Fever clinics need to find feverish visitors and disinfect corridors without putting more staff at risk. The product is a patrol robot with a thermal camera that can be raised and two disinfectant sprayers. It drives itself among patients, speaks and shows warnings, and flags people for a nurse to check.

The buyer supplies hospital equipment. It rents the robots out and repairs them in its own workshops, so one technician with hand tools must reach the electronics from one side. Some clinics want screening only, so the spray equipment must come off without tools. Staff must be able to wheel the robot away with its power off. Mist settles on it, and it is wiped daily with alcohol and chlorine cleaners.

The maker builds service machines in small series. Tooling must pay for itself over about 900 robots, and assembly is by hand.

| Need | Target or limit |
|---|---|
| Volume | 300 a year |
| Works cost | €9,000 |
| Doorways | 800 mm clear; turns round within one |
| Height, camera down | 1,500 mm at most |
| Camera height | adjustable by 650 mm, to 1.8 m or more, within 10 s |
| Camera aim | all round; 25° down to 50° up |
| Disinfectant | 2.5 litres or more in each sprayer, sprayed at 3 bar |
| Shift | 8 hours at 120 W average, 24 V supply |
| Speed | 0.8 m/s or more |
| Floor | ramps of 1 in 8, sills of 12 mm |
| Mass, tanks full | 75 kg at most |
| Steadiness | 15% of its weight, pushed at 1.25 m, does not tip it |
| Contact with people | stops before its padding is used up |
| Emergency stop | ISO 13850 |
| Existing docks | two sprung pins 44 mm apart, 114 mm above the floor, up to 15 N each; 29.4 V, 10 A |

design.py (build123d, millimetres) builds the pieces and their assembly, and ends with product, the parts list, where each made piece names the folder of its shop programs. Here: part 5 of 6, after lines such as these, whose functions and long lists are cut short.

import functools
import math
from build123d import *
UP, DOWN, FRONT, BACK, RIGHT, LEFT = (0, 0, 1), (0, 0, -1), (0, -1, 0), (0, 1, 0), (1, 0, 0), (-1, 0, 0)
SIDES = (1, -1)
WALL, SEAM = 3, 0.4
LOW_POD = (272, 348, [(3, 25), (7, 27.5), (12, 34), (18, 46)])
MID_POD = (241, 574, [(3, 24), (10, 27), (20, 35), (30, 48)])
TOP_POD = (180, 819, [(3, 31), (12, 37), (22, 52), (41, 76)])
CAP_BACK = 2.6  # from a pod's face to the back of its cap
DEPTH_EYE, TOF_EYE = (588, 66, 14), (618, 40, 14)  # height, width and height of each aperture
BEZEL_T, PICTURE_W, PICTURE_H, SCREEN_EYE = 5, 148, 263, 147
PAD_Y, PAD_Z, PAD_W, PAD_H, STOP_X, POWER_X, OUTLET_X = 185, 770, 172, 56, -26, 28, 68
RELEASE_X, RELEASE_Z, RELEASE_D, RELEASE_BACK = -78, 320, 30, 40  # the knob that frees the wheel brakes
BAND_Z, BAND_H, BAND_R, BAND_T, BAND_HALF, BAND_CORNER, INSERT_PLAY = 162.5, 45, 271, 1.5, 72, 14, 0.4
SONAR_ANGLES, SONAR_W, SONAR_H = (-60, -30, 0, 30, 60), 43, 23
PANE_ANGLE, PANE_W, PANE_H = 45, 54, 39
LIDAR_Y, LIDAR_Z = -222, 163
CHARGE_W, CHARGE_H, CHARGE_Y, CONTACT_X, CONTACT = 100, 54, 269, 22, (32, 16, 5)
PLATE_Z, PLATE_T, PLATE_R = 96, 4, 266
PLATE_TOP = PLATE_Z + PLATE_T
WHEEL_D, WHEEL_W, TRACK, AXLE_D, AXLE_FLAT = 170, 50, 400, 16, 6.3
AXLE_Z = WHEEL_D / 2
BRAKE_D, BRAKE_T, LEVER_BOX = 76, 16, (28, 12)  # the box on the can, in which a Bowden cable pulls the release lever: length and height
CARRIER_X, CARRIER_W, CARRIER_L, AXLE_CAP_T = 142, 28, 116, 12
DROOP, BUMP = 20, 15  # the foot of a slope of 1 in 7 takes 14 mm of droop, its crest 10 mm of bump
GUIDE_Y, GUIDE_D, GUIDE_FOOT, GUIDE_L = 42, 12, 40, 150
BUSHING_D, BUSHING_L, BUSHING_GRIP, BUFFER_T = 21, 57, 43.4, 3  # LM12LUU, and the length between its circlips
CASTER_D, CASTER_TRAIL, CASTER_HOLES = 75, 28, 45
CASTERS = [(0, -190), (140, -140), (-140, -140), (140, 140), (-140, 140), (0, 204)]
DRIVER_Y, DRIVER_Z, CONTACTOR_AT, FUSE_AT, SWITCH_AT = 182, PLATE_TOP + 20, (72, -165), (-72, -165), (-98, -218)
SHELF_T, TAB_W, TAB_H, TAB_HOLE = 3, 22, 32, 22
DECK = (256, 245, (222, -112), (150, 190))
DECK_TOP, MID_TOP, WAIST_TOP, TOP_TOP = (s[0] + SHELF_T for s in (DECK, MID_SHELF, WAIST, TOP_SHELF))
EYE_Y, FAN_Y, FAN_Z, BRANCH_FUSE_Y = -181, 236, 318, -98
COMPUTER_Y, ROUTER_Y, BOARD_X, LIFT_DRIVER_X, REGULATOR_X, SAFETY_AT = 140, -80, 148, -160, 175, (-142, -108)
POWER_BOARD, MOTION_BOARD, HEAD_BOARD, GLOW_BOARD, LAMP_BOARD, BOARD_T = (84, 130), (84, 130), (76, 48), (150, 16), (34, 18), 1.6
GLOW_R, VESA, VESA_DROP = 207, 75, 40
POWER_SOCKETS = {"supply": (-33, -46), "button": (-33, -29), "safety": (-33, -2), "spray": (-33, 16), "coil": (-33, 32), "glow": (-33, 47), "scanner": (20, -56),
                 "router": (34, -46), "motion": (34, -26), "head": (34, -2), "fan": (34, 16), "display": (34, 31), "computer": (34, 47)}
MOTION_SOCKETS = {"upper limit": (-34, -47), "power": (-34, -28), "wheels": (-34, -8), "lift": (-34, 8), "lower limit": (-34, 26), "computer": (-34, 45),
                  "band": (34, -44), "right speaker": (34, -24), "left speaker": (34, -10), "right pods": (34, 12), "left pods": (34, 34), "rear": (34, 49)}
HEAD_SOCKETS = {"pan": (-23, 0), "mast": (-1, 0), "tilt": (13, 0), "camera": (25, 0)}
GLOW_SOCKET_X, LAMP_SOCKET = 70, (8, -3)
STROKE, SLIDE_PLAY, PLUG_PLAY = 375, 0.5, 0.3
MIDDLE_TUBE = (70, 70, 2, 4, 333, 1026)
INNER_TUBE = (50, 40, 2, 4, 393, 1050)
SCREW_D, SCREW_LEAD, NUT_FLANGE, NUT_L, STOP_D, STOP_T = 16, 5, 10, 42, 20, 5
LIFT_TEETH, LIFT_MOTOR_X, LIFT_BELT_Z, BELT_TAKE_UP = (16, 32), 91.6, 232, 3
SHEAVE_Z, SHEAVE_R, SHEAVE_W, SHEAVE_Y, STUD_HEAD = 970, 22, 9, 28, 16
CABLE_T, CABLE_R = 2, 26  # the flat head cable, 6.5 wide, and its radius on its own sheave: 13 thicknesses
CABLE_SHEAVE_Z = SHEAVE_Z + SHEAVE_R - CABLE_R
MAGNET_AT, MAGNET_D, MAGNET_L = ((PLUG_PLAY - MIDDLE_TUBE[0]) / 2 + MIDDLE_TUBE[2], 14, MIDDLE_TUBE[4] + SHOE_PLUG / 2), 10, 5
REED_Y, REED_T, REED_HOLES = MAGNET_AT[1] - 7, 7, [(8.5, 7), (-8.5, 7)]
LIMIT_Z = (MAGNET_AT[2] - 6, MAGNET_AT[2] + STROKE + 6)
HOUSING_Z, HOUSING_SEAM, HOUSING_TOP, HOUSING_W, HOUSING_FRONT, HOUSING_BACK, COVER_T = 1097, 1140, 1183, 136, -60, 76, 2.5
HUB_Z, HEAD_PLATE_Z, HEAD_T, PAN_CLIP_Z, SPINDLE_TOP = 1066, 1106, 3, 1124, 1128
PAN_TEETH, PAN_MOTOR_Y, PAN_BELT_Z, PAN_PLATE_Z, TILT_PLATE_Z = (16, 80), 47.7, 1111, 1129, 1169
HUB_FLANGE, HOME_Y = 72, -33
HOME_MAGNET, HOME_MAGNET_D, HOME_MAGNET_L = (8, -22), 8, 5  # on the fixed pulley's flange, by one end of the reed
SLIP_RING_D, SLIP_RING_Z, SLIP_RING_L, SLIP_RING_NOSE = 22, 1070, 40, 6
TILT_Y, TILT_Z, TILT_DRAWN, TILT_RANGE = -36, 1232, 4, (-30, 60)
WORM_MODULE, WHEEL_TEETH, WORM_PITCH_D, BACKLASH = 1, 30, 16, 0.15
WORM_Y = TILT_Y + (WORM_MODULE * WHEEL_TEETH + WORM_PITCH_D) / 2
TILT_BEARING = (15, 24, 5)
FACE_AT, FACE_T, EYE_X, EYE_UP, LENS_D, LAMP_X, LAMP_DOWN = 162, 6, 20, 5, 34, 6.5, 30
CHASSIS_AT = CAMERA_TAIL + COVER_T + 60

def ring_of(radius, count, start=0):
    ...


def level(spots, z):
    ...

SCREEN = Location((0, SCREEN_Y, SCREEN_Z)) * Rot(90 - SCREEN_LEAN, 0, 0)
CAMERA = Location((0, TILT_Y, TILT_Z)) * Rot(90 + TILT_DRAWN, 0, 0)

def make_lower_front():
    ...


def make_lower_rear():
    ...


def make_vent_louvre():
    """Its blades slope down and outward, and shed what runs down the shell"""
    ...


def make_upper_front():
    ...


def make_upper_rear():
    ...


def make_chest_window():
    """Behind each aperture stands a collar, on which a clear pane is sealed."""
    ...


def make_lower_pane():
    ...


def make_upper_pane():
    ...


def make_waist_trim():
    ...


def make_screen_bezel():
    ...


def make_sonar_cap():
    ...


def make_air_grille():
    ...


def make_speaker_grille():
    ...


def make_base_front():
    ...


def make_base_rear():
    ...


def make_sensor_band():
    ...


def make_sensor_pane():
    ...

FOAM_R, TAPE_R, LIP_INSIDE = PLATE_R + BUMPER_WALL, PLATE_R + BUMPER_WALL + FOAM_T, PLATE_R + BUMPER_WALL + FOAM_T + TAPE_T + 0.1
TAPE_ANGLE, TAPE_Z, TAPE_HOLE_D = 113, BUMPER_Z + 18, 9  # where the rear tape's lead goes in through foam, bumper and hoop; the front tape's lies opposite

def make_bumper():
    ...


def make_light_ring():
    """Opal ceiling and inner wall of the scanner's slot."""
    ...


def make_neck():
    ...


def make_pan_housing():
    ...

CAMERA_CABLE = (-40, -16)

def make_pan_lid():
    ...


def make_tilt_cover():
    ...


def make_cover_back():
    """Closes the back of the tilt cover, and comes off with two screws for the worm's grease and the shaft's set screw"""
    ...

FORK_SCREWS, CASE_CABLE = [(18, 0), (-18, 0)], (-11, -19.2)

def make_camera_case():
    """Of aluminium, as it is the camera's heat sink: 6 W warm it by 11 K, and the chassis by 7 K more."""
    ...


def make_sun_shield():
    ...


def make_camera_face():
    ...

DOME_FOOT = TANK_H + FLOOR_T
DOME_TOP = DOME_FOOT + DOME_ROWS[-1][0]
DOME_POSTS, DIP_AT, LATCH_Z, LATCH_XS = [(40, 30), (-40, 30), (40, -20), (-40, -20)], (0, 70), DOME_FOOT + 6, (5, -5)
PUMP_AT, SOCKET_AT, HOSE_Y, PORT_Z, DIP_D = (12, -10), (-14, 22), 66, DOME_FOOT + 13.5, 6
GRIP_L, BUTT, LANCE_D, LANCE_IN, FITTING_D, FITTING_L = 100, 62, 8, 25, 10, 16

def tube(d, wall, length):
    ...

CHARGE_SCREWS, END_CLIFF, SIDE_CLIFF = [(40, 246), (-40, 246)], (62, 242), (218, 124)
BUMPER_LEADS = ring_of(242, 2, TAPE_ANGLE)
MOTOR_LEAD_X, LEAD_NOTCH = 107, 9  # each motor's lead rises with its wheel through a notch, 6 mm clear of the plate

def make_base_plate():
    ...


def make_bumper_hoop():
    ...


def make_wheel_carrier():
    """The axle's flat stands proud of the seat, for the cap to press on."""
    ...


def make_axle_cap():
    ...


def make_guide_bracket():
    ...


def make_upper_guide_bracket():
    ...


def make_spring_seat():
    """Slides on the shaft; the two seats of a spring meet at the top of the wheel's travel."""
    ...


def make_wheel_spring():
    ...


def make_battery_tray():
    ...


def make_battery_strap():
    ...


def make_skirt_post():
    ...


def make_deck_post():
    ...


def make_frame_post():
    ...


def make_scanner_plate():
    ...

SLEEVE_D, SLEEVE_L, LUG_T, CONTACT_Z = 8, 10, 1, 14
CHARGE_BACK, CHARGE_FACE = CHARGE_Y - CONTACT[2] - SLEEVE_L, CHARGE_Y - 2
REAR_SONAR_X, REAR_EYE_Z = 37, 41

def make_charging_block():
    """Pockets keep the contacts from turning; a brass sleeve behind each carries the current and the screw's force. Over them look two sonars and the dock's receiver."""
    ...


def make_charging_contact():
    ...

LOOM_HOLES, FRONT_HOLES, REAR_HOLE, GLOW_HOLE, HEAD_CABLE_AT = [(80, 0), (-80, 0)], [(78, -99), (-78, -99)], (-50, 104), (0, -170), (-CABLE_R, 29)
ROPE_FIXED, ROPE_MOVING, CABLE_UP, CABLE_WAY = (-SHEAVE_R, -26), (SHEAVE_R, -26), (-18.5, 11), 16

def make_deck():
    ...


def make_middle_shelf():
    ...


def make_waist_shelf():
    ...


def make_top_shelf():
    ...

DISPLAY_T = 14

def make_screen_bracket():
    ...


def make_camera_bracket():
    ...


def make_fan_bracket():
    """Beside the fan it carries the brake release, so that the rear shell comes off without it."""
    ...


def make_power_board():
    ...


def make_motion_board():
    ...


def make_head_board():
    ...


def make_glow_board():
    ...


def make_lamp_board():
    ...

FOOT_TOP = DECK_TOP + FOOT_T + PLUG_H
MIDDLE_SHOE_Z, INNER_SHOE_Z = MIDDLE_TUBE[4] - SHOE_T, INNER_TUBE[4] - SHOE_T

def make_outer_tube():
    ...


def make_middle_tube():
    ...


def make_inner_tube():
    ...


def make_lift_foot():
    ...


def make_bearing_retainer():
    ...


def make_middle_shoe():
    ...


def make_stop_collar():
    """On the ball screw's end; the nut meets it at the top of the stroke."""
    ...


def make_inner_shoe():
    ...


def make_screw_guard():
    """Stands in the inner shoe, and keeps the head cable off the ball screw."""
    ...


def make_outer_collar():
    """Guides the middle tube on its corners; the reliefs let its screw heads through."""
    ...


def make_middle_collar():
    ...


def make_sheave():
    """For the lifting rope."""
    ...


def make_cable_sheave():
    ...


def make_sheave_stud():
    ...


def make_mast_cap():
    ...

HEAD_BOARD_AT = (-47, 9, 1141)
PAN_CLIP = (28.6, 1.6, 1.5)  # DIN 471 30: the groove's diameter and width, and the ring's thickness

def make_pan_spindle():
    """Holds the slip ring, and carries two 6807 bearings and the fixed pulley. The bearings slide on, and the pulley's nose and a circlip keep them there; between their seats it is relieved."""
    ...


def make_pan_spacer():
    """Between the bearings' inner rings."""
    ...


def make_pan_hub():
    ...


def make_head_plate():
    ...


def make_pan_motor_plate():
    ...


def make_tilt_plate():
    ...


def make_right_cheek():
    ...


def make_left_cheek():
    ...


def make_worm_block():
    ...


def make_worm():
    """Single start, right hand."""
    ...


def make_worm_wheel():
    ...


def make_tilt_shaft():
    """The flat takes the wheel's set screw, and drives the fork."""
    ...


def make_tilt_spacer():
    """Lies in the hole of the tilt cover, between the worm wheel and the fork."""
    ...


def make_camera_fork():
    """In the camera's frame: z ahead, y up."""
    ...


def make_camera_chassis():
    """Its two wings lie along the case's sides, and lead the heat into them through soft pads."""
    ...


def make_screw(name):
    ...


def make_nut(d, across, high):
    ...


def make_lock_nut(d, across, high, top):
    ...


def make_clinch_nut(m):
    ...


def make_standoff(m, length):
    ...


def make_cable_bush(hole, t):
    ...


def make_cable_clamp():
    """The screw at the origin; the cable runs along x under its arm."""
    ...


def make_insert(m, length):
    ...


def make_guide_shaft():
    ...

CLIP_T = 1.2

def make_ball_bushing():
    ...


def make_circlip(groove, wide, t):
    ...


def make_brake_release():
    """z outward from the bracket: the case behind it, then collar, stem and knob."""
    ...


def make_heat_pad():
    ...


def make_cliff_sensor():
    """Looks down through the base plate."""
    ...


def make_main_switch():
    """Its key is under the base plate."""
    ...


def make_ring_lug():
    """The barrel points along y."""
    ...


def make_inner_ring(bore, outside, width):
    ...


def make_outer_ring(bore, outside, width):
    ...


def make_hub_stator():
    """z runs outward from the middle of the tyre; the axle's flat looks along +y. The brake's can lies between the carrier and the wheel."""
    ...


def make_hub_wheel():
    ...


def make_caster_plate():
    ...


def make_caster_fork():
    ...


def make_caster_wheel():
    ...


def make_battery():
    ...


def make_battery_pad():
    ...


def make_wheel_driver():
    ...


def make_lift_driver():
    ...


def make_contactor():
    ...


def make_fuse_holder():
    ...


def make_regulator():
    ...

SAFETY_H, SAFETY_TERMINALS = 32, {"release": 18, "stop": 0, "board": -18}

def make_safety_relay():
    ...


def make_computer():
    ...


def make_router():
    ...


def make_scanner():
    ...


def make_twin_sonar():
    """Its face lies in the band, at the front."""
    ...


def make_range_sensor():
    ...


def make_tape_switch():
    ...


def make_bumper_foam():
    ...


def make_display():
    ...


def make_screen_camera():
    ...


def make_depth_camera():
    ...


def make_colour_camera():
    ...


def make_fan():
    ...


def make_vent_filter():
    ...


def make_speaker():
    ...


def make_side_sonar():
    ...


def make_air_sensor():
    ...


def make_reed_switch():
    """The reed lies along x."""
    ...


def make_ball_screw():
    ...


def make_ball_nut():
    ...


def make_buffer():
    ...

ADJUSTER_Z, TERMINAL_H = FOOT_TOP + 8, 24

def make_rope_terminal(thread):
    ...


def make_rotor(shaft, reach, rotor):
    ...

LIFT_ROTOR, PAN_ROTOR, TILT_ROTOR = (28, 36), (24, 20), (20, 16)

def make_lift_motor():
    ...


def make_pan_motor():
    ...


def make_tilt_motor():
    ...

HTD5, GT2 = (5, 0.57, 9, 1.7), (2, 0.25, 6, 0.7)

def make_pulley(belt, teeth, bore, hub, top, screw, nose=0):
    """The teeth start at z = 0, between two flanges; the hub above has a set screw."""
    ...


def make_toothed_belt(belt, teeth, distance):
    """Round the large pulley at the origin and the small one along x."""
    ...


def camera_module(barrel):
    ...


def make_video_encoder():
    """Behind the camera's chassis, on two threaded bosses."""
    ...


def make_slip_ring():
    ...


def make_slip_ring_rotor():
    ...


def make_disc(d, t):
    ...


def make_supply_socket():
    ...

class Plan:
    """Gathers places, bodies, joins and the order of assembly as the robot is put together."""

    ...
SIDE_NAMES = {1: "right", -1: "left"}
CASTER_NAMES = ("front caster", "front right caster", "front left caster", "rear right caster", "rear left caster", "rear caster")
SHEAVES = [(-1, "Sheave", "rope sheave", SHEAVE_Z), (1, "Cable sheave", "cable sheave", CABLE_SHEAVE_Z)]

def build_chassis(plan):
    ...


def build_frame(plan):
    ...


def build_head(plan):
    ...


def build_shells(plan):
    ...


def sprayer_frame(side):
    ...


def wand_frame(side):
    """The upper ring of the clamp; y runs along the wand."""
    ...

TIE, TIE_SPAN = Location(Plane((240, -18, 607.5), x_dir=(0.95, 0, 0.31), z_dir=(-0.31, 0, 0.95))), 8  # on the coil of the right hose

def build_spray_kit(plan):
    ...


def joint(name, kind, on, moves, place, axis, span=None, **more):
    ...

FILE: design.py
# The lower part of a suspension's range is the wheel's drop into a dip of the floor
JOINTS = [
    *[joint(f"{n} suspension", "slide", "frame", f"{n} carrier", (s * CARRIER_X, 0, AXLE_Z), UP, (-DROOP, BUMP)) for s, n in SIDE_NAMES.items()],
    *[joint(f"{n} wheel", "hinge", f"{n} carrier", f"{n} wheel", (s * TRACK / 2, 0, AXLE_Z), RIGHT) for s, n in SIDE_NAMES.items()],
    *[joint(f"{n} swivel", "hinge", "frame", n, (x, y, PLATE_Z - 8), UP) for n, (x, y) in zip(CASTER_NAMES, CASTERS)],
    *[joint(f"{n} wheel", "hinge", n, f"{n} wheel", (x, y + CASTER_TRAIL, CASTER_D / 2), RIGHT) for n, (x, y) in zip(CASTER_NAMES, CASTERS)],
    joint("lift", "slide", "frame", "middle stage", (0, 0, MIDDLE_TUBE[4]), UP, (0, STROKE)),
    joint("upper lift", "slide", "middle stage", "inner stage", (0, 0, INNER_TUBE[4]), UP, (0, STROKE)),
    joint("lift screw", "hinge", "frame", "lift screw", (0, 0, FOOT_TOP - 8), UP),
    joint("lift rotor", "hinge", "frame", "lift rotor", (LIFT_MOTOR_X, 0, DECK_TOP), UP),
    *[joint(n, "hinge", "middle stage", n, (0, s * SHEAVE_Y, z), BACK) for s, _, n, z in SHEAVES],
    joint("pan", "hinge", "inner stage", "head", (0, 0, HOUSING_Z), UP, (-180, 180)),
    joint("pan rotor", "hinge", "head", "pan rotor", (0, PAN_MOTOR_Y, PAN_PLATE_Z), UP),
    joint("tilt", "hinge", "head", "camera", (0, TILT_Y, TILT_Z), LEFT, [a + TILT_DRAWN for a in TILT_RANGE]),
    joint("worm", "hinge", "head", "worm", (0, WORM_Y, TILT_Z), UP),
]
# The belts' teeth give 2 : 1 on the lift and 5 : 1 on the pan; the sheaves, which idle with rope and cable, are not coupled
COUPLES = [
    {"follows": "lift screw", "drive": "lift", "ratio": -360 / SCREW_LEAD, "between": ["Ball screw-1", "Ball nut-1"], "unit": True},
    {"follows": "lift rotor", "drive": "lift screw", "between": ["Lift motor pulley-1", "Screw pulley-1"], "belt": "Lift belt-1"},
    {"follows": "upper lift", "drive": "lift", "ratio": 1, "cable": True},
    {"follows": "pan rotor", "drive": "pan", "between": ["Pan motor pulley-1", "Pan pulley-1"], "belt": "Pan belt-1"},
    {"follows": "worm", "drive": "tilt", "ratio": WHEEL_TEETH, "between": ["Worm-1", "Worm wheel-1"]},
]
DRIVES = [
    *[{"joint": f"{n} wheel", "by": [f"Hub motor stator-{k}", f"Hub motor wheel-{k}"], "rated": 5, "peak": 12, "speed": 674, "brake": True} for k, n in ((1, "right"), (2, "left"))],
    {"joint": "lift", "by": ["Lift motor-1", "Lift motor rotor-1"], "rated": 680, "peak": 1400, "speed": 50, "brake": True},
    {"joint": "pan", "by": ["Pan motor-1", "Pan motor rotor-1"], "rated": 1, "peak": 1.5, "speed": 60},
    {"joint": "tilt", "by": ["Tilt motor-1", "Tilt motor rotor-1"], "rated": 1, "peak": 1.4, "speed": 40},
]
STOPS = [
    *[{"joint": f"{n} suspension", "at": -DROOP, "between": [f"Ball bushing-{2 * k}", f"Droop buffer-{2 * k}"]} for k, n in ((1, "right"), (2, "left"))],
    *[{"joint": f"{n} suspension", "at": BUMP, "between": [f"Spring seat-{4 * k - 2}", f"Spring seat-{4 * k}"]} for k, n in ((1, "right"), (2, "left"))],
    {"joint": "lift", "at": 0, "between": ["Middle shoe-1", "Buffer-1"]},
    {"joint": "lift", "at": STROKE, "between": ["Ball nut-1", "Stop collar-1"]},
]



def station(body, point, way):
    return [body, [round(v, 1) + 0.0 for v in point], [round(v, 3) + 0.0 for v in way.normalized()]]


def lead(d, finish, *corners, body="frame", frame=Location(), bend=3.2, hanging=False):
    """Straight from corner to corner, with bends of so many diameters' radius, or as wide as they can be if it hangs free; a fourth number is a corner's own radius, and a body's name holds for the corners after it."""
    spots, radii = [], []
    for corner in corners:
        if isinstance(corner, str):
            body = corner
        else:
            spots.append((body, (frame * Pos(*corner[:3])).position))
            radii.append(corner[3] if len(corner) > 3 else bend * d)
    ways = [(b - a).normalized() for (_, a), (_, b) in zip(spots, spots[1:])]
    through = [station(*spots[0], ways[0])]
    for (_, before), (body, p), (_, after), a, b, radius in zip(spots, spots[1:], spots[2:], ways, ways[1:], radii[1:]):
        back = max(radius * math.tan(math.radians(a.get_angle(b)) / 2), hanging * min((p - before).length, (after - p).length) / 2)
        through += [station(body, p - a * back, a), station(body, p + b * back, b)] if back > 0.3 else [station(body, p, b)]
    through.append(station(*spots[-1], ways[-1]))
    return {"d": d, "finish": finish, "through": [s for s, t in zip(through, [None] + through) if not t or math.dist(s[1], t[1]) > 0.5]}


def socket(board, name, height):
    """Down from that height into a socket of the power or motion board."""
    x, y = (POWER_SOCKETS if board == "power" else MOTION_SOCKETS)[name]
    x += BOARD_X if board == "motion" else -BOARD_X
    return [(x, y, height), (x, y, MID_TOP + 6 + BOARD_T)]


def head_socket(name, x):
    y, z = HEAD_BOARD_AT[1] - HEAD_SOCKETS[name][0], HEAD_BOARD_AT[2]
    return [(x, y, z), (HEAD_BOARD_AT[0] - 6, y, z)]


def on(frame, *spots):
    return [tuple((frame * Pos(*p)).position) for p in spots]


def in_band(angle, aside, *radii):
    return on(Rot(0, 0, angle), *[(aside, -r, BAND_Z - 6) for r in radii])


def on_glow(k, *spots):
    return on(Rot(0, 0, 60 * k + 90), *[(x, -GLOW_R, DECK[0] - BOARD_T - drop) for x, drop in spots])


def over_sheave(y, z, r):
    return [(-r, y, z + r, r), (r, y, z + r, r)]


def computer_socket(k, height, x=112):
    """Down from that height, and into one of the seven sockets in the computer's right side."""
    y = COMPUTER_Y + (k - 3) * 150 / 8
    return [(x, y, height), (x, y, MID_TOP + 26), (57, y, MID_TOP + 26)]


def router_socket(x, height):
    return [(x, ROUTER_Y - 68, height), (x, ROUTER_Y - 68, MID_TOP + 12), (x, ROUTER_Y - 27, MID_TOP + 12)]


def safety_terminal(name, height):
    x, y = SAFETY_AT[0] + SAFETY_TERMINALS[name], SAFETY_AT[1]
    return [(x, y, height), (x, y, MID_TOP + SAFETY_H - 3)]


def tape_lead(k, height):
    """From the rear or front tape switch in through the hoop, and up through the base plate."""
    return [*level([ring_of(TAPE_R, 2, TAPE_ANGLE)[k], BUMPER_LEADS[k]], TAPE_Z), (*BUMPER_LEADS[k], height)]


def rear_eye(x, y):
    return [(x, y, PLATE_TOP + REAR_EYE_Z), (x, CHARGE_FACE - WALL - 12, PLATE_TOP + REAR_EYE_Z)]


def spray_lead(side, *corners):
    """Plugged into the body's pad and the sprayer's dome."""
    x = side * OUTLET_X
    start = on(sprayer_frame(side), (*SOCKET_AT, DOME_TOP + 3.5), (*SOCKET_AT, 288), (-36, 66, 288), *corners)
    return lead(3.5, BLACK, *start, (side * 125, 195, 715), (x, PAD_Y + 32, PAD_Z), (x, PAD_Y + 3.5, PAD_Z), hanging=True)


def hose(side, *corners):
    frame, wand = sprayer_frame(side), wand_frame(side)
    start = on(frame, (PUMP_AT[0] + 6, PUMP_AT[1] + 56, PORT_Z), (PUMP_AT[0] + 6, HOSE_Y, PORT_Z))
    return lead(6, "#86a9b8 plastic", *start, *corners, *on(wand, (0, -BUTT - 27, 0), (0, FITTING_L - 2 - BUTT, 0)), bend=3.05, hanging=True)


RED, BLACK, GREY, BLUE = "red rubber", "black rubber", "#8b8e92 rubber", "#2d5fb0 rubber"
BAND_SENSORS = sorted([*SONAR_ANGLES, PANE_ANGLE, -PANE_ANGLE])
GLOW_CORNER = GLOW_R * math.tan(math.radians(30))
SCREEN_BACK, DRIVER_PORT, RELEASE_END = -BEZEL_T - DISPLAY_T, DRIVER_Z + 16, FAN_Y - RELEASE_BACK
LEVER_X, LEVER_Z = (TRACK - WHEEL_W - BRAKE_T) / 2 - 1, AXLE_Z + (BRAKE_D + LEVER_BOX[1]) / 2
SONAR_BACK, AIR_BACK, SPEAKER_BACK = (size[0] - CAP_BACK - deep for size, deep in ((LOW_POD, 12), (MID_POD, 12), (TOP_POD, 17)))
PUMP_TOP, CLIFF_TOP, UNDER_DECK, UNDER_SHOE = DOME_FOOT + 25.5, PLATE_TOP + 18, DECK[0] - CABLE_T / 2, INNER_SHOE_Z - CABLE_T / 2

# But for the single cores at the charging contacts and the pumps, a lead holds all its cores, the return too; their plugs are not drawn
# Rails:
#   21 to 29.4 V from the 50 Ah battery, by its plug, the main switch and the 40 A main fuse (6 mm2); charged at 10 A from the two contacts at the back.
#   Drives, on the battery's voltage, 39 A at peak: contactor, then the wheel driver (2 x 15 A and the brakes, 6 mm2) and, past a 10 A fuse, the lift driver (8 A, 1 mm2).
#   24 V, regulated, 5 A: main fuse, a 10 A fuse (1.5 mm2), regulator, power board (7 A fuse), power button. On the power board the head, the motion board
#   and the stop circuit each have a 1 A fuse, the glow boards one of 0.5 A.
#   12 V, 2 x 3 A, from the power board: computer; router, scanner, display, fan and, past a 1 A fuse and the spray relay, both pumps.
#   On that board the 12 V plugs have another pitch than the 24 V ones, so that they can't be crossed.
#   5 V, 3 A and 3.3 V, from the motion board: sonars, range, cliff and air sensors, dock receiver (RS-485), speakers. USB feeds the three small cameras.
#   12 V, 1 A and 3.3 V, from the head board: video encoder, lamps, motor encoders. 5 V, from the video encoder: thermal core and visible camera.
#   On patrol it draws about 120 W: computer 30, display, camera, router, scanner, contactor, glow, fan and sensors 37, brakes held open 5, steppers 6, pumps (a third of the time) 3,
#   converters 17, traction and drivers 20. So 8 hours take four fifths of the battery's 1200 Wh.
# Drivers and inputs:
#   Hub motors, their encoders and brakes: wheel driver. Lift motor, encoder and brake: lift driver. Both on CAN from the motion board.
#   Pan and tilt steppers and their encoders: head board, on RS-485 through the head cable and the slip ring, which also bring the video encoder's Ethernet down.
#   The pan finds its zero at a reed switch, whichever way it turns; the tilt by nodding, at low current, until the camera's case meets the lid.
#   The lift's reed switches: motion board. Pumps: the power board's spray relay, which the motion board switches; a sprayer's button only shuts that sprayer off.
#   Stop button and the brake release's contacts: two channels each to the safety relay, which also watches the contactor's mirror contact, and feeds the power board's two relays.
#   Either one opens the contactor, the steppers' enable line and the pumps' supply. Springs then close all three brakes, as they do with the power off;
#   the release knob, pulled and twisted, holds the wheel brakes open by its Bowden cables, so that the robot can be wheeled away.
#   Front and rear bumper tape: one channel to the wheel driver's forward or reverse inhibit input, which brakes the motors within 20 ms and leaves the other way free, to back off.
#   The other channel goes on in the CAN lead to the motion board, which drops the contactor if the wheels still turn toward the bump after 0.1 s.
#   Within 1 m of what scanner, sonars or depth camera see, or where the floor has not been seen, the robot slows to 0.2 m/s. Within 0.4 m, and backward, it creeps at 0.1 m/s,
#   from which it stops in 6 mm even on a wet floor, inside the 8 mm that the bumper gives after it trips.
#   With full tanks it weighs 650 N, 350 N of it on the drive wheels. Their brakes give 118 N: they stop it from 1 m/s in 0.3 m after closing, and hold it on 1 in 7 (92 N).
#   It takes ramps and sills (to 15 mm) at 0.3 m/s, and does not spray there.
#   The fan draws air in through louvre and filter, and it leaves under the base; the boards have a conformal coat.
CABLES = [
    # Battery, main switch, fuses, contactor, regulator and drives
    lead(8, RED, (-40, -80, 201.5), (-40, -108, 201.5), (*SWITCH_AT, 166), (*SWITCH_AT, 136)),
    lead(8, RED, (-90.5, -198.4, 113), (-82.5, -176, 113)),
    lead(8, RED, (-61.5, -153, 113), (-61.5, -106, 113), (62, -106, 128), (62, -145, 128)),
    lead(8, RED, (92, -165, 128), (120, -165, 128), (120, 182, DRIVER_PORT), (65, 182, DRIVER_PORT)),
    lead(8, RED, (72, -145, 128), (72, -118, 128), (73, BRANCH_FUSE_Y, 190), (73, BRANCH_FUSE_Y, 272), (18, BRANCH_FUSE_Y, 272)),
    lead(8, RED, (-72, -153, 113), (-72, -100, 113), (-73, BRANCH_FUSE_Y, 190), (-73, BRANCH_FUSE_Y, 272), (-18, BRANCH_FUSE_Y, 272)),
    lead(5, RED, (10.5, -107, 272), (10.5, -155, 272), (-145, -155, 274), (-145, -48, 274)),
    lead(6, RED, (-10.5, -107, 272), (-10.5, -135, 272), (-10.5, -135, 315), (162.7, -120, 315), (162.7, -75, 275), (162.7, -34, 275)),
    lead(6, RED, (187.3, -34, 275), (187.3, -128, 275), (187.3, -128, 360), (-30, -128, 360), (-73, -100, 380), (-73, -100, 530), *socket("power", "supply", 530)),
    lead(4, BLACK, (52, -165, 128), (-24, -165, 128), (-50, -136, 140), (-62, -111, 140), (-70, -109, 185), (-86, -104, 228), (-86, -104, 548), (-120, -90, 548), *socket("power", "coil", 548)),
    *[lead(4, RED, (s * CONTACT_X, CHARGE_BACK - 2.6, 132), (s * CONTACT_X, CHARGE_BACK - 2.6, 172), (40 + 8 * s, 128, 172), (40 + 8 * s, 100, 201), (40 + 8 * s, 80, 201)) for s in SIDES],
    *[lead(6, BLACK, f"{n} carrier", (s * (CARRIER_X - 6), 0, AXLE_Z), (s * MOTOR_LEAD_X, 0, AXLE_Z), (s * MOTOR_LEAD_X, 0, 172), "frame", (s * 129, 108, 170),
           (s * 75, 108, DRIVER_PORT + 12), (s * 32.5, 108, DRIVER_PORT), (s * 32.5, 140, DRIVER_PORT)) for s, n in SIDE_NAMES.items()],
    # The Bowden cables of the brake release
    lead(5, BLACK, "right carrier", (LEVER_X, LEVER_BOX[0] / 2, LEVER_Z), (LEVER_X, 40, LEVER_Z), "frame", (LEVER_X, 140, 150), (85, 118, 192), (40, 108, 218), (-43, 108, 218), (-43, 108, 300),
         (RELEASE_X + 4, 160, RELEASE_Z), (RELEASE_X + 4, RELEASE_END, RELEASE_Z), hanging=True),
    lead(5, BLACK, "left carrier", (-LEVER_X, LEVER_BOX[0] / 2, LEVER_Z), (-LEVER_X, 40, LEVER_Z), "frame", (-LEVER_X, 140, 150), (-95, 122, 190), (-53, 112, 200), (-53, 112, 300),
         (RELEASE_X - 4, 160, RELEASE_Z), (RELEASE_X - 4, RELEASE_END, RELEASE_Z), hanging=True),
    lead(6, BLACK, (-133, 0, 274), (-108, 0, 274), (-108, 0, 330), (-108, 92, 330), (150, 92, 350), (150, 0, 350), (LIFT_MOTOR_X + 30, 0, 350)),
    lead(4, GREY, (-62, 182, DRIVER_PORT + 2), (-90, 182, DRIVER_PORT + 2), (-90, 182, 170), (*REAR_HOLE, 170), (*REAR_HOLE, 400), (58, 104, 400), (58, 45, 400), (78, -2, 400), (78, -2, 512), *socket("motion", "wheels", 512)),
    lead(4, GREY, (-175, -45, 274), (-175, -120, 274), (-175, -120, 410), (80, -108, 410), (80, -108, 535), (135, -70, 535), *socket("motion", "lift", 535)),
    # Stop circuit, the pumps' supply, lights and fan
    lead(4, BLACK, (STOP_X, PAD_Y - 42, PAD_Z), (STOP_X, 112, PAD_Z), (-46, 100, 715), (-46, 100, 566), (-120, 100, 566), *safety_terminal("stop", 566)),
    lead(3, BLACK, (RELEASE_X, RELEASE_END, RELEASE_Z + 6), (RELEASE_X, 172, RELEASE_Z + 6), (-122, 120, 385), (-122, -70, 385), (-83, -92, 385), (-83, -92, 520), *safety_terminal("release", 520)),
    lead(3, BLACK, *tape_lead(0, DRIVER_PORT - 2), (-88, 186, DRIVER_PORT - 2), (-62, 186, DRIVER_PORT - 2)),
    lead(3, BLACK, *tape_lead(1, 146), (50, -198, 146), (-50, -192, 146), (-120, -122, 146), (-120, -80, DRIVER_PORT - 2), (-120, 178, DRIVER_PORT - 2), (-62, 178, DRIVER_PORT - 2)),
    lead(4, BLACK, *safety_terminal("board", 518)[::-1], *socket("power", "safety", 518)),
    lead(5, RED, (POWER_X, PAD_Y - 30, PAD_Z), (POWER_X, 128, PAD_Z), (-54, 110, 718), (-54, 110, 585), (-110, 110, 585), *socket("power", "button", 585)),
    lead(2.5, RED, *socket("power", "spray", 535)[::-1], (-135, 85, 535), (-135, 85, 600), (-57, 97, 650), (-57, 97, 715), (-OUTLET_X, 140, PAD_Z), (-OUTLET_X, PAD_Y - 13, PAD_Z)),
    lead(2.5, RED, (-OUTLET_X, PAD_Y - 11, PAD_Z - 3.2), (-OUTLET_X, PAD_Y - 11, 754), (-60, 150, 742), (OUTLET_X, 150, 742), (OUTLET_X, 150, PAD_Z), (OUTLET_X, PAD_Y - 13, PAD_Z)),
    spray_lead(1),
    spray_lead(-1, (0, 120, 292)),
    lead(3, RED, *on_glow(5, (-GLOW_SOCKET_X - 3, 2), (-95, 2)), (0, -205, 246), (*GLOW_HOLE, 246), (*GLOW_HOLE, 440), (-80, -110, 440), (-80, -110, 558), (-112, -100, 558), (-165, 10, 558), *socket("power", "glow", 558)),
    *[lead(3, RED, *on_glow(k, (GLOW_SOCKET_X + 3, 2), (GLOW_CORNER, 2)), *on_glow(k + 1, (-GLOW_SOCKET_X - 3, 2))) for k in range(-1, 4)],

    lead(3, BLACK, (-30, FAN_Y - 15, FAN_Z + 40), (-30, FAN_Y - 15, 430), (-110, 70, 430), (-86, 8, 430), (-86, 8, 512), *socket("power", "fan", 512)),
    # Sensors and speakers
    lead(5, BLUE, (0, LIDAR_Y + 25, 182), (0, -172, 182), (86, -104, 205), (86, -104, 300), (71, -100, 360), (71, -100, 525), *router_socket(25, 525)),
    lead(3, RED, (-10, LIDAR_Y + 25, 174), (-10, -176, 174), (-20, -112, 174), (-20, -104, 222), (-84, -8, 222), (-84, -8, 538), *socket("power", "scanner", 538)),
    *[lead(3, GREY, *in_band(a, 6, 264.5, 249), *in_band(b, -6, 249, 264.5)) for a, b in zip(BAND_SENSORS, BAND_SENSORS[1:])],
    lead(3, GREY, *in_band(BAND_SENSORS[-1], 6, 264.5, 249), (218, -88, 156.5), (82, -92, 156.5), (82, -92, 510), *socket("motion", "band", 510)),
    *[lead(2.5, GREY, *in_band(s * 30, 0, 264.5, 254), *on(Rot(0, 0, s * 30), (0, -254, 140)), (s * 62, -242, 140), (s * 62, -242, CLIFF_TOP)) for s in SIDES],
    *[lead(2.5, GREY, *in_band(s * 60, 0, 264.5, 251), (s * SIDE_CLIFF[0], -SIDE_CLIFF[1], CLIFF_TOP)) for s in SIDES],
    *[lead(2.5, GREY, (s * 67, 239, CLIFF_TOP), (s * 67, 239, 146), (s * 160, 185, 146), (s * SIDE_CLIFF[0], SIDE_CLIFF[1], 146), (s * SIDE_CLIFF[0], SIDE_CLIFF[1], CLIFF_TOP)) for s in SIDES],
    lead(3, GREY, *socket("motion", "rear", 545)[::-1], (74, 7, 545), (74, 7, 415), (54, 58, 415), (-57, 98, 415), (-57, 98, 180), (-65, 244, 180), (-65, 244, CLIFF_TOP)),
    *[lead(2.5, GREY, (s * 60, 239, CLIFF_TOP), (s * 60, 239, PLATE_TOP + REAR_EYE_Z), *rear_eye(s * (REAR_SONAR_X + 3), 234)) for s in SIDES],
    *[lead(2.5, GREY, *rear_eye(s * (REAR_SONAR_X - 3), 238)[::-1], *rear_eye(s * 3, 238)) for s in SIDES],
    *[lead(3, GREY, (s * SONAR_BACK, 0, LOW_POD[1]), (s * 243, 0, LOW_POD[1]), (s * 240, 0, 480), (s * 207, 0, 540), (s * 207, 0, 569), (s * AIR_BACK, 0, 569)) for s in SIDES],
    lead(3, GREY, (AIR_BACK, 0, 579), (212, 0, 579), *socket("motion", "right pods", 579)),
    lead(3, GREY, (-AIR_BACK, 0, 579), (-205, 0, 579), (-130, 53, 630), (130, 53, 630), *socket("motion", "left pods", 590)),
    lead(3, BLACK, (SPEAKER_BACK, 0, TOP_POD[1]), (90, -3, TOP_POD[1]), (90, -3, 615), *socket("motion", "right speaker", 595)),
    lead(3, BLACK, (-SPEAKER_BACK, 0, TOP_POD[1]), (-110, 0, TOP_POD[1]), (-58, -54, 810), (58, -54, 810), (83, -11, 790), (83, -11, 605), *socket("motion", "left speaker", 560)),
    lead(3, GREY, (-49, REED_Y - 16, LIMIT_Z[0]), (-49, -54, LIMIT_Z[0]), (54, -54, 420), (88, -20, 420), (86, 6, 420), (86, 6, 505), *socket("motion", "lower limit", 505)),
    lead(3, GREY, (-49, REED_Y - 16, LIMIT_Z[1]), (-49, -52, LIMIT_Z[1]), (-20, -52, 702), (58, -52, 702), (73, -7, 702), (73, -7, 660), *socket("motion", "upper limit", 640)),
    # Computer, router, display and cameras
    lead(5, BLACK, *socket("power", "computer", 540)[::-1], (-114, 100, 540), *computer_socket(6, 540, 105)),
    lead(4, GREY, *socket("motion", "computer", 525)[::-1], *computer_socket(1, 525, 114)[1:]),
    lead(4, BLUE, *socket("power", "router", 512)[::-1], (-70, -52, 512), (-58, -62, 512), *router_socket(-25, 512)),
    lead(5, BLUE, *router_socket(0, 556)[::-1], (58, -62, 556), (58, 66, 556), *computer_socket(3, 556)),
    lead(5, BLACK, *socket("power", "motion", 586)[::-1], (-60, -54, 586), (60, -54, 586), *socket("motion", "power", 586)),
    lead(5, BLACK, *socket("power", "display", 600)[::-1], (-80, 4, 650), (-80, 4, 735), (-62, -40, 735), *on(SCREEN, (-64, -100, SCREEN_BACK))),
    lead(5, GREY, *computer_socket(2, 612)[::-1], (104, 40, 612), (78, 6, 650), (78, 6, 715), (62, -40, 735), *on(SCREEN, (64, -100, SCREEN_BACK))),
    lead(3, GREY, (0, SCREEN_EYE, -9), (0, SCREEN_EYE, -36), (0, 120, -36), (0, 120, SCREEN_BACK), frame=SCREEN),
    lead(4, GREY, (0, EYE_Y, DEPTH_EYE[0]), (0, -110, DEPTH_EYE[0]), (-58, -58, 595), (-58, 66, 595), *computer_socket(4, 575)),
    lead(4, GREY, (0, EYE_Y, TOF_EYE[0] - 4), (0, -110, TOF_EYE[0] - 4), (-62, -54, 614), (-62, 66, 614), *computer_socket(5, 590)),
    # The lift: the rope doubles the stroke. The head cable, flat and made for constant flexing, follows it over a sheave of its own, and rises outside the screw's guard to the slip ring;
    # its upper plug passes all the holes on the way
    lead(2, "stainless steel 304", (*ROPE_FIXED, ADJUSTER_Z + TERMINAL_H), (*ROPE_FIXED, INNER_TUBE[4] + 10), "middle stage", *over_sheave(-SHEAVE_Y, SHEAVE_Z, 20.1), "inner stage", (*ROPE_MOVING, INNER_TUBE[4] + TERMINAL_H), bend=10),
    lead(CABLE_T, BLACK, *socket("power", "head", 525)[::-1], (-76, 3, 525), (-76, 3, 243), (-72, 22, 243), (-62, SHEAVE_Y, UNDER_DECK), (-CABLE_R, SHEAVE_Y, UNDER_DECK), (-CABLE_R, SHEAVE_Y, INNER_TUBE[4] + 10),
         "middle stage", *over_sheave(SHEAVE_Y, CABLE_SHEAVE_Z, CABLE_R), "inner stage", (CABLE_R, SHEAVE_Y, INNER_TUBE[4] + 10), (CABLE_R, SHEAVE_Y, UNDER_SHOE), (-10, SHEAVE_Y, UNDER_SHOE), (*CABLE_UP, UNDER_SHOE),
         (*CABLE_UP, 900), (0, 0, 1000), (0, 0, SLIP_RING_Z)),
    lead(2, BLACK, (0, 0, SLIP_RING_Z + SLIP_RING_L + SLIP_RING_NOSE), (0, 0, 1123), (0, 10, 1133), *head_socket("mast", 0), body="head"),
    # The head. The camera's lead is put into the video encoder's terminals on the bench, before the case is closed; its M8 plug goes into the socket on the pan lid
    lead(4, BLACK, *head_socket("pan", -21), body="head"),
    lead(2, GREY, (-53, 32, 1136), (-40.5, 32, 1136), (-40.5, 32, 1120), (-40.5, -22, 1120), (-26, HOME_Y, 1112.5), (-16, HOME_Y, 1112.5), body="head"),
    lead(4, BLACK, *head_socket("tilt", -17.5), body="head"),
    lead(4, GREY, *head_socket("camera", CAMERA_CABLE[0])[::-1], (*CAMERA_CABLE, HOUSING_TOP - 13), body="head"),
    lead(4, "white rubber", (*CAMERA_CABLE, HOUSING_TOP + 3.5), (*CAMERA_CABLE, 1200), (-41, -8, 1256), "camera", *on(CAMERA, (-41, 20, 30), (-41, CASE_CABLE[1], 30), (*CASE_CABLE, 30), (*CASE_CABLE, 58), (0, -2, 76), (0, -2, CHASSIS_AT - 16)), body="head"),
    *[lead(2, GREY, (s * 2.5, -11, 96), (s * 2.5, -19, 96), (s * 2.5, -19, 118), (s * 14, -19, 126), (s * 14, -11, 126), body="camera", frame=CAMERA) for s in SIDES],
    lead(2, RED, (0, -11, 96), (0, -19, 96), (0, -19, 128), *[(LAMP_SOCKET[0], 1 - LAMP_DOWN + LAMP_SOCKET[1], z) for z in (138, FACE_AT - 6 - BOARD_T)], body="camera", frame=CAMERA),
    # Sprayers: socket, button and pump in one loop; the suction hose, cemented into the dip tube; the hose to the wand
    *[cable for s in SIDES for cable in (
        lead(1.5, RED, (-15, 20, DOME_TOP - 13), (-15, 20, 236), (-14, -11, 236), (-1, -11, 253), (-1, -11, 283), frame=sprayer_frame(s)),
        lead(1.5, RED, (12, -12, PUMP_TOP), (1, -11, 251), (1, -11, 283), frame=sprayer_frame(s)),
        lead(1.5, BLACK, (-12.5, 23, DOME_TOP - 13), (-12.5, 23, 238), (-1.5, 23, 238), frame=sprayer_frame(s)),
        lead(4, "clear", (*DIP_AT, DOME_FOOT - 8), (*DIP_AT, PORT_Z + 4), (PUMP_AT[0] - 6, PUMP_AT[1] + 56, PORT_Z), frame=sprayer_frame(s)))],
    hose(1, *on(sprayer_frame(1), (85, HOSE_Y, PORT_Z)), (356, 85, 705), (350, 5, 625), (328, -26, 575), (285, -34, 556), *on(TIE, *[(0, -TIE_SPAN / 2, z) for z in (-24, 24)]), (250, -22, 668), (288, -12, 664), (294, -14, 610),
         *on(TIE, *[(0, TIE_SPAN / 2, z) for z in (-36, 24)]), (222, 4, 672), (208, 30, 722), (240, 50, 770)),
    hose(-1, *on(sprayer_frame(-1), (62, HOSE_Y, PORT_Z)), (-178, 135, 690), (-196, 84, 704), (-245, 66, 745)),
]

if __name__ == "__main__":
    plan = Plan()
    for build in (build_chassis, build_frame, build_head, build_shells, build_spray_kit):
        build(plan)
    assembly = Compound(children=[
        *plan.copies("Base plate", make_base_plate()),  # Base plate
        *plan.copies("Clinch nut M6", make_clinch_nut(6)),  # Clinch nut M6
        *plan.copies("Clinch nut M5", make_clinch_nut(5)),  # Clinch nut M5
        *plan.copies("Bumper hoop", make_bumper_hoop()),  # Bumper hoop
        *plan.copies("Cable bush 16", make_cable_bush(16, PLATE_T)),  # Cable bush 16
        *plan.copies("Guide bracket", make_guide_bracket()),  # Guide bracket
        *plan.copies("Upper guide bracket", make_upper_guide_bracket()),  # Upper guide bracket
        *plan.copies("Guide shaft", make_guide_shaft()),  # Guide shaft
        *plan.copies("Droop buffer", tube(BUSHING_D, (BUSHING_D - GUIDE_D) / 2, BUFFER_T)),  # Droop buffer
        *plan.copies("Wheel carrier", make_wheel_carrier()),  # Wheel carrier
        *plan.copies("Ball bushing", make_ball_bushing()),  # Ball bushing
        *plan.copies("Circlip 21", make_circlip(BUSHING_D - 1, 2.7, CLIP_T)),  # Circlip 21
        *plan.copies("Spring seat", make_spring_seat()),  # Spring seat
        *plan.copies("Hub motor stator", make_hub_stator()),  # Hub motor stator
        *plan.copies("Hub motor wheel", make_hub_wheel()),  # Hub motor wheel
        *plan.copies("Axle cap", make_axle_cap()),  # Axle cap
        *plan.copies("Cap screw M5x20", make_screw("Cap screw M5x20")),  # Cap screw M5x20
        *plan.copies("Wheel spring", make_wheel_spring()),  # Wheel spring
        *plan.copies("Button screw M6x20", make_screw("Button screw M6x20")),  # Button screw M6x20
        *plan.copies("Lock nut M6", make_lock_nut(6, 10, 5.2, 7)),  # Lock nut M6
        *plan.copies("Cliff sensor", make_cliff_sensor()),  # Cliff sensor
        *plan.copies("Main switch", make_main_switch()),  # Main switch
        *plan.copies("Deck post", make_deck_post()),  # Deck post
        *plan.copies("Skirt post", make_skirt_post()),  # Skirt post
        *plan.copies("Button screw M6x16", make_screw("Button screw M6x16")),  # Button screw M6x16
        *plan.copies("Caster plate", make_caster_plate()),  # Caster plate
        *plan.copies("Caster fork", make_caster_fork()),  # Caster fork
        *plan.copies("Caster wheel", make_caster_wheel()),  # Caster wheel
        *plan.copies("Button screw M6x12", make_screw("Button screw M6x12")),  # Button screw M6x12
        *plan.copies("Battery tray", make_battery_tray()),  # Battery tray
        *plan.copies("Button screw M5x10", make_screw("Button screw M5x10")),  # Button screw M5x10
        *plan.copies("Battery", make_battery()),  # Battery
        *plan.copies("Battery pad", make_battery_pad()),  # Battery pad
        *plan.copies("Battery strap", make_battery_strap()),  # Battery strap
        *plan.copies("Wheel driver", make_wheel_driver()),  # Wheel driver
        *plan.copies("Contactor", make_contactor()),  # Contactor
        *plan.copies("Main fuse", make_fuse_holder()),  # Main fuse
        *plan.copies("Button screw M4x6", make_screw("Button screw M4x6")),  # Button screw M4x6
        *plan.copies("Charging block", make_charging_block()),  # Charging block
        *plan.copies("Charging contact", make_charging_contact()),  # Charging contact
        *plan.copies("Contact sleeve", tube(SLEEVE_D, 1.85, SLEEVE_L)),  # Contact sleeve
        *plan.copies("Ring lug", make_ring_lug()),  # Ring lug
        *plan.copies("Spring washer M4", tube(9, 2.35, 0.5)),  # Spring washer M4
        *plan.copies("Button screw M4x16", make_screw("Button screw M4x16")),  # Button screw M4x16
        *plan.copies("Dock receiver", make_side_sonar()),  # Dock receiver
        *plan.copies("Button screw M4x12", make_screw("Button screw M4x12")),  # Button screw M4x12
        *plan.copies("Button screw M4x8", make_screw("Button screw M4x8")),  # Button screw M4x8
        *plan.copies("Standoff M4x60", make_standoff(4, 60)),  # Standoff M4x60
        *plan.copies("Scanner plate", make_scanner_plate()),  # Scanner plate
        *plan.copies("Laser scanner", make_scanner()),  # Laser scanner
        *plan.copies("Button screw M3x8", make_screw("Button screw M3x8")),  # Button screw M3x8
        *plan.copies("Bumper", make_bumper()),  # Bumper
        *plan.copies("Bumper foam", make_bumper_foam()),  # Bumper foam
        *plan.copies("Bumper tape switch", make_tape_switch()),  # Bumper tape switch
        *plan.copies("Base front shell", make_base_front()),  # Base front shell
        *plan.copies("Insert M6", make_insert(6, 10)),  # Insert M6
        *plan.copies("Stud M6x25", make_screw("Stud M6x25")),  # Stud M6x25
        *plan.copies("Sensor band", make_sensor_band()),  # Sensor band
        *plan.copies("Twin sonar", make_twin_sonar()),  # Twin sonar
        *plan.copies("Sensor window", make_sensor_pane()),  # Sensor window
        *plan.copies("Range sensor", make_range_sensor()),  # Range sensor
        *plan.copies("Base rear shell", make_base_rear()),  # Base rear shell
        *plan.copies("Deck", make_deck()),  # Deck
        *plan.copies("Clinch nut M4", make_clinch_nut(4)),  # Clinch nut M4
        *plan.copies("Cable bush 30", make_cable_bush(30, SHELF_T)),  # Cable bush 30
        *plan.copies("Cable bush 12", make_cable_bush(12, SHELF_T)),  # Cable bush 12
        *plan.copies("Lift foot", make_lift_foot()),  # Lift foot
        *plan.copies("Bearing 6001 inner ring", make_inner_ring(12, 28, 8)),  # Bearing 6001 inner ring
        *plan.copies("Bearing 6001 outer ring", make_outer_ring(12, 28, 8)),  # Bearing 6001 outer ring
        *plan.copies("Bearing retainer", make_bearing_retainer()),  # Bearing retainer
        *plan.copies("Buffer", make_buffer()),  # Buffer
        *plan.copies("Cable clamp", make_cable_clamp()),  # Cable clamp
        *plan.copies("Rope adjuster", make_rope_terminal(50)),  # Rope adjuster
        *plan.copies("Nut M4", make_nut(4, 7, 3.2)),  # Nut M4
        *plan.copies("Ball screw", make_ball_screw()),  # Ball screw
        *plan.copies("Ball nut", make_ball_nut()),  # Ball nut
        *plan.copies("Middle shoe", make_middle_shoe()),  # Middle shoe
        *plan.copies("Lift magnet", make_disc(MAGNET_D, MAGNET_L)),  # Lift magnet
        *plan.copies("Stop collar", make_stop_collar()),  # Stop collar
        *plan.copies("Locknut M12", make_nut(12, 18, 6)),  # Locknut M12
        *plan.copies("Inner shoe", make_inner_shoe()),  # Inner shoe
        *plan.copies("Screw guard", make_screw_guard()),  # Screw guard
        *plan.copies("Rope terminal", make_rope_terminal(10)),  # Rope terminal
        *plan.copies("Inner tube", make_inner_tube()),  # Inner tube
        *plan.copies("Button screw M5x12", make_screw("Button screw M5x12")),  # Button screw M5x12
        *plan.copies("Middle tube", make_middle_tube()),  # Middle tube
        *plan.copies("Sheave stud", make_sheave_stud()),  # Sheave stud
        *plan.copies("Sheave", make_sheave()),  # Sheave
        *plan.copies("Cable sheave", make_cable_sheave()),  # Cable sheave
        *plan.copies("Middle collar", make_middle_collar()),  # Middle collar
        *plan.copies("Outer tube", make_outer_tube()),  # Outer tube
        *plan.copies("Lift motor", make_lift_motor()),  # Lift motor
        *plan.copies("Lift motor rotor", make_rotor(11, 30, LIFT_ROTOR)),  # Lift motor rotor
        *plan.copies("Washer M5", tube(10, 2.35, 1)),  # Washer M5
        *plan.copies("Lock nut M5", make_lock_nut(5, 8, 4.7, 6.2)),  # Lock nut M5
        *plan.copies("Screw pulley", make_pulley(HTD5, LIFT_TEETH[1], 10, 30, 20, 4)),  # Screw pulley
        *plan.copies("Set screw M4x5", make_screw("Set screw M4x5")),  # Set screw M4x5
        *plan.copies("Lift motor pulley", make_pulley(HTD5, LIFT_TEETH[0], 11, 21, 20, 4)),  # Lift motor pulley
        *plan.copies("Lift belt", make_toothed_belt(HTD5, LIFT_TEETH, LIFT_MOTOR_X)),  # Lift belt
        *plan.copies("Frame post", make_frame_post()),  # Frame post
        *plan.copies("Glow board", make_glow_board()),  # Glow board
        *plan.copies("Light ring", make_light_ring()),  # Light ring
        *plan.copies("Tapping screw 3.9x13", make_screw("Tapping screw 3.9x13")),  # Tapping screw 3.9x13
        *plan.copies("Lift driver", make_lift_driver()),  # Lift driver
        *plan.copies("Branch fuses", make_fuse_holder()),  # Branch fuses
        *plan.copies("Regulator", make_regulator()),  # Regulator
        *plan.copies("Fan bracket", make_fan_bracket()),  # Fan bracket
        *plan.copies("Fan", make_fan()),  # Fan
        *plan.copies("Brake release", make_brake_release()),  # Brake release
        *plan.copies("Vent filter", make_vent_filter()),  # Vent filter
        *plan.copies("Cap screw M4x30", make_screw("Cap screw M4x30")),  # Cap screw M4x30
        *plan.copies("Middle shelf", make_middle_shelf()),  # Middle shelf
        *plan.copies("Computer", make_computer()),  # Computer
        *plan.copies("Router", make_router()),  # Router
        *plan.copies("Safety relay", make_safety_relay()),  # Safety relay
        *plan.copies("Camera bracket", make_camera_bracket()),  # Camera bracket
        *plan.copies("Depth camera", make_depth_camera()),  # Depth camera
        *plan.copies("Colour camera", make_colour_camera()),  # Colour camera
        *plan.copies("Button screw M3x6", make_screw("Button screw M3x6")),  # Button screw M3x6
        *plan.copies("Standoff M3x6", make_standoff(3, 6)),  # Standoff M3x6
        *plan.copies("Power board", make_power_board()),  # Power board
        *plan.copies("Motion board", make_motion_board()),  # Motion board
        *plan.copies("Stud M6x30", make_screw("Stud M6x30")),  # Stud M6x30
        *plan.copies("Waist shelf", make_waist_shelf()),  # Waist shelf
        *plan.copies("Waist trim", make_waist_trim()),  # Waist trim
        *plan.copies("Button screw M4x10", make_screw("Button screw M4x10")),  # Button screw M4x10
        *plan.copies("Screen bracket", make_screen_bracket()),  # Screen bracket
        *plan.copies("Touch display", make_display()),  # Touch display
        *plan.copies("Screen bezel", make_screen_bezel()),  # Screen bezel
        *plan.copies("Screen camera", make_screen_camera()),  # Screen camera
        *plan.copies("Top shelf", make_top_shelf()),  # Top shelf
        *plan.copies("Outer collar", make_outer_collar()),  # Outer collar
        *plan.copies("Reed switch", make_reed_switch()),  # Reed switch
        *plan.copies("Washer M3", tube(7, 1.9, 0.5)),  # Washer M3
        *plan.copies("Cap screw M3x10", make_screw("Cap screw M3x10")),  # Cap screw M3x10
        *plan.copies("Mast cap", make_mast_cap()),  # Mast cap
        *plan.copies("Pan spindle", make_pan_spindle()),  # Pan spindle
        *plan.copies("Slip ring", make_slip_ring()),  # Slip ring
        *plan.copies("Slip ring rotor", make_slip_ring_rotor()),  # Slip ring rotor
        *plan.copies("Neck", make_neck()),  # Neck
        *plan.copies("Pan hub", make_pan_hub()),  # Pan hub
        *plan.copies("Bearing 6807 inner ring", make_inner_ring(35, 47, 7)),  # Bearing 6807 inner ring
        *plan.copies("Bearing 6807 outer ring", make_outer_ring(35, 47, 7)),  # Bearing 6807 outer ring
        *plan.copies("Pan spacer", make_pan_spacer()),  # Pan spacer
        *plan.copies("Head plate", make_head_plate()),  # Head plate
        *plan.copies("Head board", make_head_board()),  # Head board
        *plan.copies("Pan housing", make_pan_housing()),  # Pan housing
        *plan.copies("Pan pulley", make_pulley(GT2, PAN_TEETH[1], 30, 38, 13, 3, PAN_BELT_Z - HEAD_PLATE_Z)),  # Pan pulley
        *plan.copies("Set screw M3x4", make_screw("Set screw M3x4")),  # Set screw M3x4
        *plan.copies("Circlip 30", make_circlip(PAN_CLIP[0], 3.5, PAN_CLIP[2])),  # Circlip 30
        *plan.copies("Pan magnet", make_disc(HOME_MAGNET_D, HOME_MAGNET_L)),  # Pan magnet
        *plan.copies("Standoff M4x20", make_standoff(4, 20)),  # Standoff M4x20
        *plan.copies("Pan motor plate", make_pan_motor_plate()),  # Pan motor plate
        *plan.copies("Pan motor", make_pan_motor()),  # Pan motor
        *plan.copies("Pan motor rotor", make_rotor(5, 22, PAN_ROTOR)),  # Pan motor rotor
        *plan.copies("Pan motor pulley", make_pulley(GT2, PAN_TEETH[0], 5, 13, 13, 3, 1)),  # Pan motor pulley
        *plan.copies("Pan belt", make_toothed_belt(GT2, PAN_TEETH, PAN_MOTOR_Y)),  # Pan belt
        *plan.copies("Tilt plate", make_tilt_plate()),  # Tilt plate
        *plan.copies("Tilt motor", make_tilt_motor()),  # Tilt motor
        *plan.copies("Tilt motor rotor", make_rotor(5, 20, TILT_ROTOR)),  # Tilt motor rotor
        *plan.copies("Worm", make_worm()),  # Worm
        *plan.copies("Worm block", make_worm_block()),  # Worm block
        *plan.copies("Bearing 625 inner ring", make_inner_ring(5, 16, 5)),  # Bearing 625 inner ring
        *plan.copies("Bearing 625 outer ring", make_outer_ring(5, 16, 5)),  # Bearing 625 outer ring
        *plan.copies("Right cheek", make_right_cheek()),  # Right cheek
        *plan.copies("Bearing 6802 inner ring", make_inner_ring(*TILT_BEARING)),  # Bearing 6802 inner ring
        *plan.copies("Bearing 6802 outer ring", make_outer_ring(*TILT_BEARING)),  # Bearing 6802 outer ring
        *plan.copies("Countersunk screw M3x16", make_screw("Countersunk screw M3x16")),  # Countersunk screw M3x16
        *plan.copies("Left cheek", make_left_cheek()),  # Left cheek
        *plan.copies("Worm wheel", make_worm_wheel()),  # Worm wheel
        *plan.copies("Pan lid", make_pan_lid()),  # Pan lid
        *plan.copies("Camera socket", make_supply_socket()),  # Camera socket
        *plan.copies("Cable bush 7", make_cable_bush(7, COVER_T)),  # Cable bush 7
        *plan.copies("Tilt cover", make_tilt_cover()),  # Tilt cover
        *plan.copies("Standoff M4x45", make_standoff(4, 45)),  # Standoff M4x45
        *plan.copies("Cover back", make_cover_back()),  # Cover back
        *plan.copies("Tilt spacer", make_tilt_spacer()),  # Tilt spacer
        *plan.copies("Camera chassis", make_camera_chassis()),  # Camera chassis
        *plan.copies("Video encoder", make_video_encoder()),  # Video encoder
        *plan.copies("Thermal core", camera_module(22)),  # Thermal core
        *plan.copies("Visible camera", camera_module(26)),  # Visible camera
        *plan.copies("Heat pad", make_heat_pad()),  # Heat pad
        *plan.copies("Camera case", make_camera_case()),  # Camera case
        *plan.copies("Camera fork", make_camera_fork()),  # Camera fork
        *plan.copies("Camera face", make_camera_face()),  # Camera face
        *plan.copies("Germanium window", make_disc(LENS_D, 2)),  # Germanium window
        *plan.copies("Glass window", make_disc(LENS_D, 2)),  # Glass window
        *plan.copies("White lamp lens", make_disc(10, 6.5)),  # White lamp lens
        *plan.copies("Amber lamp lens", make_disc(10, 6.5)),  # Amber lamp lens
        *plan.copies("Lamp board", make_lamp_board()),  # Lamp board
        *plan.copies("Tapping screw 2.2x6.5", make_screw("Tapping screw 2.2x6.5")),  # Tapping screw 2.2x6.5
        *plan.copies("Sun shield", make_sun_shield()),  # Sun shield
        *plan.copies("Tilt shaft", make_tilt_shaft()),  # Tilt shaft
        *plan.copies("Wide washer M4", tube(12, 3.85, 1)),  # Wide washer M4
        *plan.copies("Lower front shell", make_lower_front()),  # Lower front shell
        *plan.copies("Insert M4", make_insert(4, 8)),  # Insert M4
        *plan.copies("Chest window", make_chest_window()),  # Chest window
        *plan.copies("Lower pane", make_lower_pane()),  # Lower pane
        *plan.copies("Upper pane", make_upper_pane()),  # Upper pane
        *plan.copies("Sonar cap", make_sonar_cap()),  # Sonar cap
        *plan.copies("Side sonar", make_side_sonar()),  # Side sonar
        *plan.copies("Air grille", make_air_grille()),  # Air grille
        *plan.copies("Air sensor", make_air_sensor()),  # Air sensor
        *plan.copies("Upper front shell", make_upper_front()),  # Upper front shell
        *plan.copies("Speaker grille", make_speaker_grille()),  # Speaker grille
        *plan.copies("Speaker", make_speaker()),  # Speaker
        *plan.copies("Lower rear shell", make_lower_rear()),  # Lower rear shell
        *plan.copies("Vent louvre", make_vent_louvre()),  # Vent louvre
        *plan.copies("Upper rear shell", make_upper_rear()),  # Upper rear shell
